Machine shops that run milling machines and routers with size 40 tooling need a bench storage rack for loaded tool holders. Holders left on the bench roll, and their ground tapers get nicked; a nicked taper then runs out in the spindle. The rack stands beside the machine, cutters up. The operator, often in gloves, must see and reach every tool, put it away without careful aiming and take it out with one hand. The taper may touch nothing that can mark it.

Coolant, oil and grit come in with the tools and must not collect round the tapers. One person carries the empty rack. It stands on a flat bench, loose or held by M6 bolts.

Holders are to ISO 7388-1, SK40: 7:24 taper, 44.45 mm at the gauge line and 68.4 mm long. The gripper flange is 63.55 mm across, and its underside is 3.2 mm above the gauge line. Pull studs have a 23 mm collar and a 19 mm knob.

The maker is a small sheet-metal shop that buys in what it can't make. The run will not carry press dies or a large mould.

| Need | Target or limit |
|---|---|
| Yearly volume | 1,000 racks |
| Tools held | 15, up to 3 kg each |
| Gap between neighbouring gripper flanges | 70 mm or more |
| Bench space | 800 mm wide, 460 mm deep |
| Height, empty | 180 mm or less |
| Mass, empty | 10 kg or less |
| Rearmost tools above the front ones | 30 mm or more |
| Pull studs, up to 35 mm beyond the taper | clear of the bench with the rack full |
| Force to lift a tool out | its weight plus 10 N at most |
| Sideways knock on a stored tool | 40 N, 150 mm above the gauge line, no damage |

## Design

**Fitting fifteen tools on the bench**

Fifteen tools of 3 kg make 45 kg. I design for 50 kg, or 490 N, spread evenly. The other loads are a 6 N m knock on one tool (40 N x 150 mm) and the lift of the empty rack.

The hand gap sets the grid. With 70 mm between flanges of 63.55 mm, the pitch can't go below 133.6 mm. Two rows of eight would then be 7 x 133.6 + 63.6 = 999 mm wide, against 800 mm allowed. Four rows of four in a square grid need about 464 mm from the first flange to the last before any metal is added, and the bench gives 460 mm. Three rows of five fit. I take 150 mm along the row and 145 mm between rows, which leaves 81 mm at the tightest place. The rack comes out 720 mm wide and 410 mm deep.

The back row must stand higher than the front. A stepped deck would keep the tools upright, but it adds four folds and a stair-shaped joint at each end. A plain sloping deck does it with none of that. Over the 290 mm between the outer rows, 30 mm of rise needs about 6 degrees. At 15 degrees the rear edge would be 100 + 410 x tan 15 = 210 mm high, over the limit. I choose 7.5 degrees: 38 mm of rise, a rear edge at 154 mm, and a side force of only 13% of each tool's weight.

The front height comes from the longest pull stud. The front row sits 50 mm up the slope, which puts its gauge line 107.3 mm above the bench. Taper and stud reach 103.4 mm along the tilted axis, 102.5 mm of it vertical, and the low edge of the knob takes another 1.2 mm. That leaves 3.6 mm with the front edge at 100 mm. At 90 mm the stud would hit the bench.

**A seat that lets the taper go**

A holder could simply hang by its taper in a matching cone. But the wall of a 7:24 cone leans only 7/48, or 0.146, so any friction coefficient above about 0.15 lets it wedge, and the 10 N limit is gone. So I let the underside of the gripper flange land on a flat face, and the cone only guides. The bore has 0.4 mm of play on the taper's diameter. The landing ring is about 8 mm wide.

A bare steel hole would mark the taper, so the seat is plastic. One moulded tray for all fifteen tools would need a large mould. A separate socket, 75 mm across, needs a small one that makes 15,000 a year, and a worn socket can be changed alone. I choose polypropylene: it is softer than the taper and stands up to oil and coolant. The sleeve reaches 46 mm below the deck's top face with a 3 mm wall. It is open at the bottom, so grit falls through and the stud hangs free. The 23 mm stud collar enters a mouth about 45 mm wide, so it needs little aim.

Each socket drops into a 52 mm deck hole and is held by two 3.2 x 10 aluminium blind rivets, which stop it from rising or turning with an oily holder. Their heads are 1.1 mm high in pockets 1.5 mm deep, so they stay 0.4 mm below the holder. In a 6 N m knock the socket tries to tip about its flange edge, and the worst rivet pulls with about 100 N. Over the 24 mm² under its head that is 4 MPa on the plastic.

**A deck that keeps the studs off the bench**

The deck spans 715 mm between the sides. As a flat 2.5 mm sheet resting on them, it would sag about 20 mm under 490 N (5WL³/384EI, with I = 540 mm⁴), and the front studs would stand on the bench. So I fold a 20 mm lip down along the front and rear edges. Each lip, taken with a 100 mm strip of deck, has I of about 5,000 mm⁴. Half the load gives it 245 N x 0.715 m / 8 = 22 N m. At the middle socket hole only 48 mm of the strip is left and I falls to about 4,400 mm⁴, so the lip's lower edge, 16 mm from the neutral axis, sees about 80 MPa, against a yield of 235 MPa for S235. A row of sockets sags more than the lip beside it; I estimate 1.8 mm in the front row and 2.7 mm at the middle socket, still to be tested.

A 2 mm sheet would save about 1.6 kg, which the mass limit doesn't ask for. It would also leave 4.5 mm under the rivet heads, below the rivet's 5 mm minimum grip.

The body could be one blank with the sides folded down from the deck. Its corners would stay open, and the lips would end in the air instead of on the sides. I make three pieces: the deck, and two sides that cover its ends and are welded to the deck and both lips. Each side has a 25 mm foot turned inward, so nothing sticks out on the bench. Two 7 mm holes in each foot take M6 bolts, close to the open front and back where a spanner gets in. A 160 x 35 mm slot in each side is the handhold.

**Cutting, folding, moulding, joining**

At 1,000 racks a year, the blanks are laser cut and folded on a press brake. That asks for one sheet thickness, one inside radius of 2.5 mm and holes kept away from the folds. The nearest socket hole starts 24 mm from the front edge. The sides are mirror images but for their lettering, which must read from outside, so each has its own blank. The sockets are injection moulded, which asks for near-even walls, draft and no undercuts. Rivets are bought.

Order of assembly:
1. Clamp the deck between the sides in a fixture on a flat table, so that the four foot ends share one plane.
2. TIG weld both end seams and dress them flush.
3. Powder coat and bake the body. The plastic goes in afterwards, since the oven would melt it. At about 0.08 mm of coat, the 52 mm holes close to 51.84 mm, and the 51.5 mm socket collars still drop in.
4. Drop in the sockets from above and set 30 rivets, also from above.
5. Try a holder in every socket.

**Check against the brief**

- **Volume, 1,000 a year:** one small mould and no press die; not costed.
- **Fifteen tools of 3 kg:** met by calculation, at about 80 MPa in the lips under 50 kg.
- **Flange gap:** met, 81 mm between rows and 86 mm along them.
- **Bench space:** met, 720 x 410 mm.
- **Height:** met, 154 mm against 180 mm.
- **Mass:** met, a little over 8 kg against 10 kg (deck 5.6, sides 2.2, sockets 0.4).
- **Rear tools higher:** met, 38 mm.
- **Stud clearance:** to be tested. A 35 mm stud has 3.6 mm empty and, by my estimate, just under 2 mm with the rack full. A 26 mm stud has 12.5 mm empty.
- **Lift-out force:** to be tested. The flat seat and the play remove the wedging.
- **Knock:** to be tested. The rivet load is low, but the plastic under the rivet heads is only 2.5 mm thick.
- **M6 bolts:** met, four holes.
- **Coolant, oil and grit:** not shown. The sleeve is open below, but the gap round a stored taper is only 0.2 mm a side and can hold an oily film with fine grit in it. Try it with wet holders; if the film stays, the bore needs drain grooves.

The stud clearance is the tightest point. If tests show more sag, taller sides cure it, and there are 26 mm of height in hand. The front lip is the other weak spot: about 240 N more at its middle, from someone leaning on a full rack, would start to bend it. The buyer must say whether the rack has to stand that; if so, the lip must be deeper than 20 mm. Loose on the bench, a nearly empty rack may slide when a tool is knocked. The bolts stop that, but the brief also allows a loose rack, so the feet need non-slip pads, which aren't in the model yet. The handholds are plain sheet edges, acceptable at 40 N a hand but not for carrying the rack loaded. Someone will still try to lift it with tools in, at about 260 N a hand. That is 53 kg, too much for one person, so both sides say EMPTY FIRST in front of the slot. The words are cut right through the sheet, 13 mm high, and can't peel or wash off. A 2.5 mm bridge across each word holds the middles of the P and the R. Changing a socket means drilling out two rivets.

design.py (build123d, millimetres) builds the pieces and their assembly, and ends with product, the parts list, where each made piece names the folder of its shop programs. Its other words: bodies: what moves as one, the first standing still; joins: how the copies of a body hold; joints: a tree, each at 0 in the pose drawn; loose: taken away before the rest moves; stops: copies that meet at the end of a range; order: each copy with the way it comes from, and how far; show: about six seconds of the product at work; set: formed after fitting; prop: only held or worked on; carries: the load of its use; yearly: how many are made in a year; spec: the ratings, loads, sizes and flows of such a product.

FILE: design.py
from math import cos, degrees, radians, sin, tan

from build123d import *


# Body: a folded deck, welded between two sides. The deck rises from its front edge at x = 0.
LENGTH = 720
DEPTH = 410
FRONT_H = 100
SLOPE = 7.5
SHEET = 2.5
BEND_R = 2.5
LIP = 20  # the rear lip is like the front one
FOOT = 25
FOOT_R = 2
SLOT_L, SLOT_W, SLOT_Z = 160, 35, 62
WARNING = ("E M P T Y", "F I R S T")  # spaced, to leave enough sheet between the letters
WARNING_X, LETTER_SIZE, LINE_PITCH = 64, 18, 22
BRIDGE = 2.5  # crosses each word and holds the middles of the P and the R
BOLT_HOLE, BOLT_END, BOLT_IN = 7, 25, 15  # for M6 bench bolts, in a spanner's reach from the open front and back
ROWS, ROW_PITCH, FIRST_ROW = 3, 145, 50
COLUMNS, COLUMN_PITCH = 5, 150
DECK_HOLE = 52

# 7:24 taper, size 40 (ISO 7388-1, SK40): heights from the gauge line
GAUGE_D = 44.45
TAPER = 7 / 24
TAPER_L = 68.4

# Socket: the holder's gripper ring lands on the flat flange, and the cone only guides, so the taper can't wedge
FLANGE_D, FLANGE_T, FLANGE_R = 75, 4, 1
POCKET_D, POCKET_DEPTH, POCKET_R = 9, 1.5, 0.75  # sinks a rivet's head under the ring and takes the riveter's nose
PLAY = 0.4  # on the taper's diameter
LEAD_IN = 1
SLEEVE_L, WALL = 46, 3  # open below: the taper's end and its stud hang out
COLLAR_D, COLLAR_H = DECK_HOLE - 0.5, 3  # a spigot in the coated deck hole, which takes the side knocks
ROOT_R = 0.75  # the collar's root radius is sunk into the flange, clear of the hole's edge
DRAFT = 1

# Blind rivet ISO 15977 3.2 x 10 (grip 5 to 7), drawn as set
RIVET_CIRCLE, RIVET_ANGLE = 62, -45
RIVET_D, RIVET_L, MANDREL_D = 3.2, 10, 1.9  # the kind of fastener and its size
HEAD_D, HEAD_H, HEAD_RIM = 6.5, 1.1, 0.3
BULB_D, BULB_H = 4.8, 3
DECK_RIVET_HOLE, FLANGE_RIVET_HOLE = 3.5, 3.4  # the powder closes the deck's to between 3.3 and 3.4

# Stored tools, the user's own: an SK40 chuck, pull stud, ER32 collet, nut and cutter as one solid each
RING_D, RING_BACK, RING_FRONT = 63.55, 3.2, 19.1
GROOVE_D, GROOVE_Z, GROOVE_ROOT_W = 56.25, 11.1, 3.75
KEY_W, KEY_FLOORS = 16.1, (22.8, 25)
STUD_COLLAR, STUD_NECK, STUD_KNOB = 23, 14, 19  # SK40 pull stud
STUD_COLLAR_H, STUD_SHOULDER, STUD_L = 4, 20, 26
NOSE_D, NUT_D, NUT_BACK, NUT_FRONT = 40, 50, 24, 48
SPANNER_SLOTS, SPANNER_SLOT = 6, (5, 6, 12)
NUT_MOUTH, COLLET_FACE, COLLET_GAP_DEPTH = 29, 24, 2
END_CHAMFER = 2
SMALL_SHANK, LARGE_SHANK, NECK_L = 12, 20, 4
DRILL_D, DRILL_TIP, DRILL_FLUTES, DRILL_POINT = 28, 158, 2, 118
BALL_D, BALL_TIP, BALL_FLUTES = 25, 108, 4
MILL_D, MILL_TIP, MILL_FLUTES, MILL_CUT = 14, 132, 3, 36
TEE_D, TEE_TIP, TEE_TEETH, TEE_W = 20, 90, 6, 9
HELIX = 30
LIFT = 110

OUTER_R = BEND_R + SHEET
REAR_H = FRONT_H + DEPTH * tan(radians(SLOPE))
DECK = Plane((0, 0, FRONT_H), x_dir=(cos(radians(SLOPE)), 0, sin(radians(SLOPE))),
             z_dir=(-sin(radians(SLOPE)), 0, cos(radians(SLOPE))))
SPAN = LENGTH - 2 * SHEET
SOCKETS = [(FIRST_ROW + row * ROW_PITCH, (column - (COLUMNS - 1) / 2) * COLUMN_PITCH)
           for row in range(ROWS) for column in range(COLUMNS)]
RIVET_SPOTS = PolarLocations(RIVET_CIRCLE / 2, 2, RIVET_ANGLE).locations
RIVETS = [Pos(socket) * spot for socket in SOCKETS for spot in RIVET_SPOTS]
HEAD_Z = FLANGE_T - POCKET_DEPTH
GAUGE_Z = FLANGE_T - RING_BACK
BOLTS_X = (BOLT_END, DEPTH - BOLT_END)
ON_FLOOR = (Align.CENTER, Align.CENTER, Align.MIN)


def taper_r(depth):
    return (GAUGE_D - TAPER * depth) / 2


def bore_r(z):
    return taper_r(GAUGE_Z - z) + PLAY / 2


def make_deck():
    with BuildPart() as deck:
        with BuildSketch(Plane.XZ):
            with BuildLine():
                FilletPolyline((0, FRONT_H - LIP), (0, FRONT_H), (DEPTH, REAR_H), (DEPTH, REAR_H - LIP), radius=OUTER_R)
                offset(amount=SHEET, side=Side.RIGHT)
            make_face()
        extrude(amount=SPAN / 2, both=True)

        # Socket openings and rivet holes
        with BuildSketch(DECK):
            with Locations(SOCKETS):
                Circle(DECK_HOLE / 2)
            with Locations(RIVETS):
                Circle(DECK_RIVET_HOLE / 2)
        extrude(amount=-SHEET, mode=Mode.SUBTRACT)
    return deck.part


def make_side():
    """A left side, unlettered. The outer face is y = 0. The outline closes the deck's end, flush with its top and both lips."""
    with BuildPart() as side:
        with BuildSketch(Plane.XZ) as panel:
            Polygon((0, OUTER_R), (DEPTH, OUTER_R), (DEPTH, REAR_H), (0, FRONT_H), align=None)
            fillet(panel.vertices().sort_by(Axis.Y)[-2:], OUTER_R)
            with Locations((DEPTH / 2, SLOT_Z)):
                SlotOverall(SLOT_L, SLOT_W, mode=Mode.SUBTRACT)
        extrude(amount=SHEET)

        # Foot, turned inward, with its bolt holes
        with BuildSketch(Plane.YZ):
            with Locations((-OUTER_R, OUTER_R)):
                Circle(OUTER_R)
                Circle(BEND_R, mode=Mode.SUBTRACT)
                Rectangle(OUTER_R, OUTER_R, align=(Align.MIN, Align.MAX), mode=Mode.INTERSECT)
        extrude(amount=DEPTH)
        with BuildSketch() as foot:
            with Locations((0, -FOOT)):
                Rectangle(DEPTH, FOOT - OUTER_R, align=Align.MIN)
            fillet(foot.vertices().group_by(Axis.Y)[0], FOOT_R)
            with Locations([(x, -BOLT_IN) for x in BOLTS_X]):
                Circle(BOLT_HOLE / 2, mode=Mode.SUBTRACT)
        extrude(amount=SHEET)
    return side.part


def cut_warning(side, out):
    """Cuts the warning through a side, to be read from outside. The outer face looks along y if out is 1, against it if -1."""
    with BuildPart() as lettered:
        add(side)
        with BuildSketch(Plane((WARNING_X, 0, SLOT_Z), x_dir=(-out, 0, 0), z_dir=(0, out, 0))):
            for word, height in zip(WARNING, (LINE_PITCH / 2, -LINE_PITCH / 2)):
                with Locations((0, height)):
                    Text(word, LETTER_SIZE, align=(Align.CENTER, Align.CENTER))
                with Locations((0, height + 0.15 * LETTER_SIZE)):
                    Rectangle(DEPTH, BRIDGE, mode=Mode.SUBTRACT)
        extrude(amount=-SHEET, mode=Mode.SUBTRACT)
    return lettered.part


def make_left_side():
    return cut_warning(make_side(), 1)


def make_right_side():
    return cut_warning(mirror(make_side(), about=Plane.XZ), -1)


def make_socket():
    """The flange's underside is z = 0. The bore is the SK40 cone with play, and nearly straight above the gauge line."""
    lean, blend = tan(radians(DRAFT)), 3 * COLLAR_H
    mouth = bore_r(GAUGE_Z) + (RING_BACK - LEAD_IN) * lean
    rim = (FLANGE_D / 2 - FLANGE_T * lean, FLANGE_T)
    with BuildPart() as socket:
        with BuildSketch(Plane.XZ) as section:
            Polygon((bore_r(-SLEEVE_L), -SLEEVE_L), (bore_r(-SLEEVE_L) + WALL, -SLEEVE_L), (bore_r(-blend) + WALL, -blend),
                    (COLLAR_D / 2 - COLLAR_H * lean, -COLLAR_H), (COLLAR_D / 2, 0), (FLANGE_D / 2, 0), rim,
                    (mouth + LEAD_IN, FLANGE_T), (mouth, FLANGE_T - LEAD_IN), (bore_r(GAUGE_Z), GAUGE_Z), align=None)
            fillet(section.vertices().sort_by_distance(rim)[0], FLANGE_R)
            with Locations((COLLAR_D / 2 + ROOT_R, 0)):
                Circle(ROOT_R, mode=Mode.SUBTRACT)
        revolve(axis=Axis.Z)
        with Locations(Pos(Z=FLANGE_T)), Locations(RIVET_SPOTS):
            CounterBoreHole(FLANGE_RIVET_HOLE / 2, POCKET_D / 2, POCKET_DEPTH, FLANGE_T)
        fillet([floor.outer_wire().edge() for floor in socket.faces().filter_by(Plane.XY).group_by(Axis.Z)[-2]], POCKET_R)
    return socket.part


def make_rivet():
    """The head's underside is z = 0."""
    grip = HEAD_Z + SHEET
    with BuildPart() as rivet:
        with BuildSketch(Plane.XZ) as section:
            with BuildLine():
                Polyline((MANDREL_D / 2, HEAD_H), (MANDREL_D / 2, -HEAD_Z), (0, -HEAD_Z), (0, -grip - BULB_H),
                         (BULB_D / 2, -grip - BULB_H), (BULB_D / 2, -grip), (RIVET_D / 2, -grip), (RIVET_D / 2, 0),
                         (HEAD_D / 2, 0), (HEAD_D / 2, HEAD_RIM))
                RadiusArc((HEAD_D / 2, HEAD_RIM), (MANDREL_D / 2, HEAD_H), -HEAD_D)
            make_face()
            fillet(section.vertices().sort_by_distance((BULB_D / 2, -grip - BULB_H))[0], BULB_H / 2)
        revolve(axis=Axis.Z)
    return rivet.part


def chuck():
    """Pull stud, taper, gripper ring and collet nut. The gauge line is z = 0."""
    flank = (RING_D - GROOVE_D) / 2 * tan(radians(30))
    root_back, root_front = GROOVE_Z - GROOVE_ROOT_W / 2, GROOVE_Z + GROOVE_ROOT_W / 2
    with BuildPart() as holder:
        with BuildSketch(Plane.XZ):
            Polygon((0, -TAPER_L), (taper_r(TAPER_L), -TAPER_L), (GAUGE_D / 2, 0), (GAUGE_D / 2, RING_BACK),
                    (RING_D / 2, RING_BACK), (RING_D / 2, root_back - flank), (GROOVE_D / 2, root_back),
                    (GROOVE_D / 2, root_front), (RING_D / 2, root_front + flank), (RING_D / 2, RING_FRONT),
                    (NOSE_D / 2, RING_FRONT), (NOSE_D / 2, NUT_BACK), (NUT_D / 2, NUT_BACK),
                    (NUT_D / 2, NUT_FRONT), (0, NUT_FRONT), align=None)
        revolve(axis=Axis.Z)
        for d, start, end in ((STUD_COLLAR, 0, STUD_COLLAR_H), (STUD_NECK, 0, STUD_L), (STUD_KNOB, STUD_SHOULDER, STUD_L)):
            with Locations((0, 0, -TAPER_L - end)):
                Cylinder(d / 2, end - start, align=ON_FLOOR)
        rims = holder.edges().sort_by(Axis.Z)
        chamfer([rims[0], rims[-1]], END_CHAMFER)
        with Locations([(0, side * (floor + KEY_W / 2), RING_BACK) for side, floor in zip((1, -1), KEY_FLOORS)]):
            Box(KEY_W, KEY_W, RING_FRONT - RING_BACK, align=ON_FLOOR, mode=Mode.SUBTRACT)  # drive slots
        with Locations((0, 0, NUT_BACK)), PolarLocations(NUT_D / 2, SPANNER_SLOTS):
            Box(*SPANNER_SLOT, align=ON_FLOOR, mode=Mode.SUBTRACT)
        with BuildSketch(Plane.XY.offset(NUT_FRONT)):  # the gap between the collet and its nut
            Circle(NUT_MOUTH / 2)
            Circle(COLLET_FACE / 2, mode=Mode.SUBTRACT)
        extrude(amount=-COLLET_GAP_DEPTH, mode=Mode.SUBTRACT)
    return holder.part


def flutes(d, start, end, count, width):
    """The room of a cutter's right-hand flutes."""
    turn = degrees((end - start) * tan(radians(HELIX)) / (d / 2))
    with BuildSketch(Plane.XY.offset(start)) as section:
        with PolarLocations(0.42 * d, count):
            Circle(width / 2)
    return [Solid.extrude_linear_with_rotation(face, (0, 0, start), (0, 0, end - start), turn)
            for face in section.sketch.faces()]


def make_stored_drill():
    neck, point = NUT_FRONT + NECK_L, DRILL_D / 2 / tan(radians(DRILL_POINT / 2))
    with BuildPart() as tool:
        with BuildSketch(Plane.XZ):
            Polygon((0, NUT_FRONT), (LARGE_SHANK / 2, NUT_FRONT), (DRILL_D / 2, neck),
                    (DRILL_D / 2, DRILL_TIP - point), (0, DRILL_TIP), align=None)
        revolve(axis=Axis.Z)
        add(flutes(DRILL_D, NUT_FRONT - NECK_L, DRILL_TIP, DRILL_FLUTES, 0.65 * DRILL_D), mode=Mode.SUBTRACT)
        add(chuck())
    return tool.part


def make_stored_ball_cutter():
    centre = BALL_TIP - BALL_D / 2
    with BuildPart() as tool:
        with Locations((0, 0, centre)):
            Sphere(BALL_D / 2)
        add(flutes(BALL_D, BALL_TIP - BALL_D, BALL_TIP, BALL_FLUTES, 0.25 * BALL_D), mode=Mode.SUBTRACT)
        Cylinder(SMALL_SHANK / 2, centre, align=ON_FLOOR)
        add(chuck())
    return tool.part


def make_stored_end_mill():
    neck = MILL_TIP - MILL_CUT
    with BuildPart() as tool:
        with BuildSketch(Plane.XZ):
            Polygon((0, NUT_FRONT), (LARGE_SHANK / 2, NUT_FRONT), (LARGE_SHANK / 2, neck - NECK_L), (MILL_D / 2, neck),
                    (MILL_D / 2, MILL_TIP), (0, MILL_TIP), align=None)
        revolve(axis=Axis.Z)
        add(flutes(MILL_D, neck + 1, MILL_TIP + 1, MILL_FLUTES, 0.4 * MILL_D), mode=Mode.SUBTRACT)
        add(chuck())
    return tool.part


def make_stored_t_slot_cutter():
    with BuildPart() as tool:
        with BuildSketch(Plane.XY.offset(TEE_TIP)):
            Circle(TEE_D / 2)
            with PolarLocations(TEE_D / 2, TEE_TEETH):
                Rectangle(TEE_D / 5, TEE_D / 5, rotation=30, mode=Mode.SUBTRACT)  # gullets
        extrude(amount=-TEE_W)
        Cylinder(SMALL_SHANK / 2, TEE_TIP, align=ON_FLOOR)
        add(chuck())
    return tool.part


GAUGE_LINES = {n: DECK.location * Pos(*place, GAUGE_Z) for n, place in enumerate(SOCKETS, 1)}
STORED = {"T-slot cutter": 1, "end mill": 13, "ball cutter": 14, "drill": 15}  # the socket of each tool

if __name__ == "__main__":
    socket, rivet = make_socket(), make_rivet()
    assembly = Compound(children=[
        Location() * make_deck(),  # Deck-1
        Pos(Y=LENGTH / 2) * make_left_side(),  # Left side-1
        Pos(Y=-LENGTH / 2) * make_right_side(),  # Right side-1
        *[DECK.location * Pos(place) * socket for place in SOCKETS],  # Socket
        *[DECK.location * place * Pos(Z=HEAD_Z) * rivet for place in RIVETS],  # Blind rivet
        GAUGE_LINES[STORED["T-slot cutter"]] * make_stored_t_slot_cutter(),  # Stored T-slot cutter-1
        GAUGE_LINES[STORED["end mill"]] * make_stored_end_mill(),  # Stored end mill-1
        GAUGE_LINES[STORED["ball cutter"]] * make_stored_ball_cutter(),  # Stored ball cutter-1
        GAUGE_LINES[STORED["drill"]] * make_stored_drill(),  # Stored drill-1
    ])

up = list(DECK.z_dir)
painted_steel = {"material": "mild steel S235", "finish": "#e0a030 paint"}
sides = ["Left side-1", "Right side-1"]
sockets = [f"Socket-{n}" for n in GAUGE_LINES]
rivets = [f"Blind rivet-{n + 1}" for n in range(len(RIVETS))]

product = {
    "name": "Bench rack for 15 CNC tool holders",
    "yearly": 1000,
    "pieces": {
        "Deck": {"folder": "deck", **painted_steel},
        "Left side": {"folder": "left_side", **painted_steel},
        "Right side": {"folder": "right_side", **painted_steel},
        "Socket": {"folder": "socket", "material": "PP", "finish": "black plastic"},
        "Blind rivet": {"bought": f"blind rivet ISO 15977 {RIVET_D} x {RIVET_L}", "material": "aluminium",
                        "finish": "aluminium", "set": True},
        **{f"Stored {tool}": {"bought": f"SK40 ER32 tool holder with pull stud and {tool}", "prop": True,
                              "material": "steel", "finish": "#605e5a steel"} for tool in STORED},
    },
    "bodies": {"rack": ["Deck-1", *sides], **{tool: [f"Stored {tool}-1"] for tool in STORED}},
    "joins": [
        *[["Deck-1", side, "weld"] for side in sides],  # TIG, 2 deep, along the deck and down both lips, dressed flush
        *[[rivet, "Deck-1", "stake"] for rivet in rivets],  # the mandrel upsets the tail under the deck
    ],
    "joints": [{"name": f"lift {tool}", "type": "turn-slide", "on": "rack", "moves": tool, "at": list(GAUGE_LINES[n].position),
                "axis": up, "range": [0, LIFT], "loose": True} for tool, n in STORED.items()],
    "stops": [{"joint": f"lift {tool}.slide", "at": 0, "between": [f"Stored {tool}-1", f"Socket-{n}"]}
              for tool, n in STORED.items()],
    "order": [
        {"put": ["Right side-1"]},
        {"put": ["Deck-1"], "from": [0, 1, 0], "travel": FOOT + 5},
        {"put": ["Left side-1"], "from": [0, 1, 0], "travel": FOOT + 5},
        {"put": sockets, "from": up, "travel": SLEEVE_L + 10},
        {"put": rivets, "from": up, "travel": RIVET_L + 5},
        {"put": [f"Stored {tool}-1" for tool in STORED], "from": up, "travel": LIFT},
    ],
    "show": [{"move": {f"lift {tool}.slide": height}, "seconds": 0.8} for tool in STORED for height in (LIFT, 0)],
    "carries": [{"on": sockets, "newtons": 490}],
    "spec": {"size": [DEPTH, LENGTH, None], "grams": 8000,  # the nominal mass, without tools
             # The mouth for an SK40 holder: a spindle's cone, but with play, shorter, and 3.2 deeper so that the ring bears
             "mates": [[f"Socket-{n}", "SK40 spindle", list((GAUGE_LINES[n] * Pos(Z=RING_BACK)).position), up] for n in (1, 8)]},
}
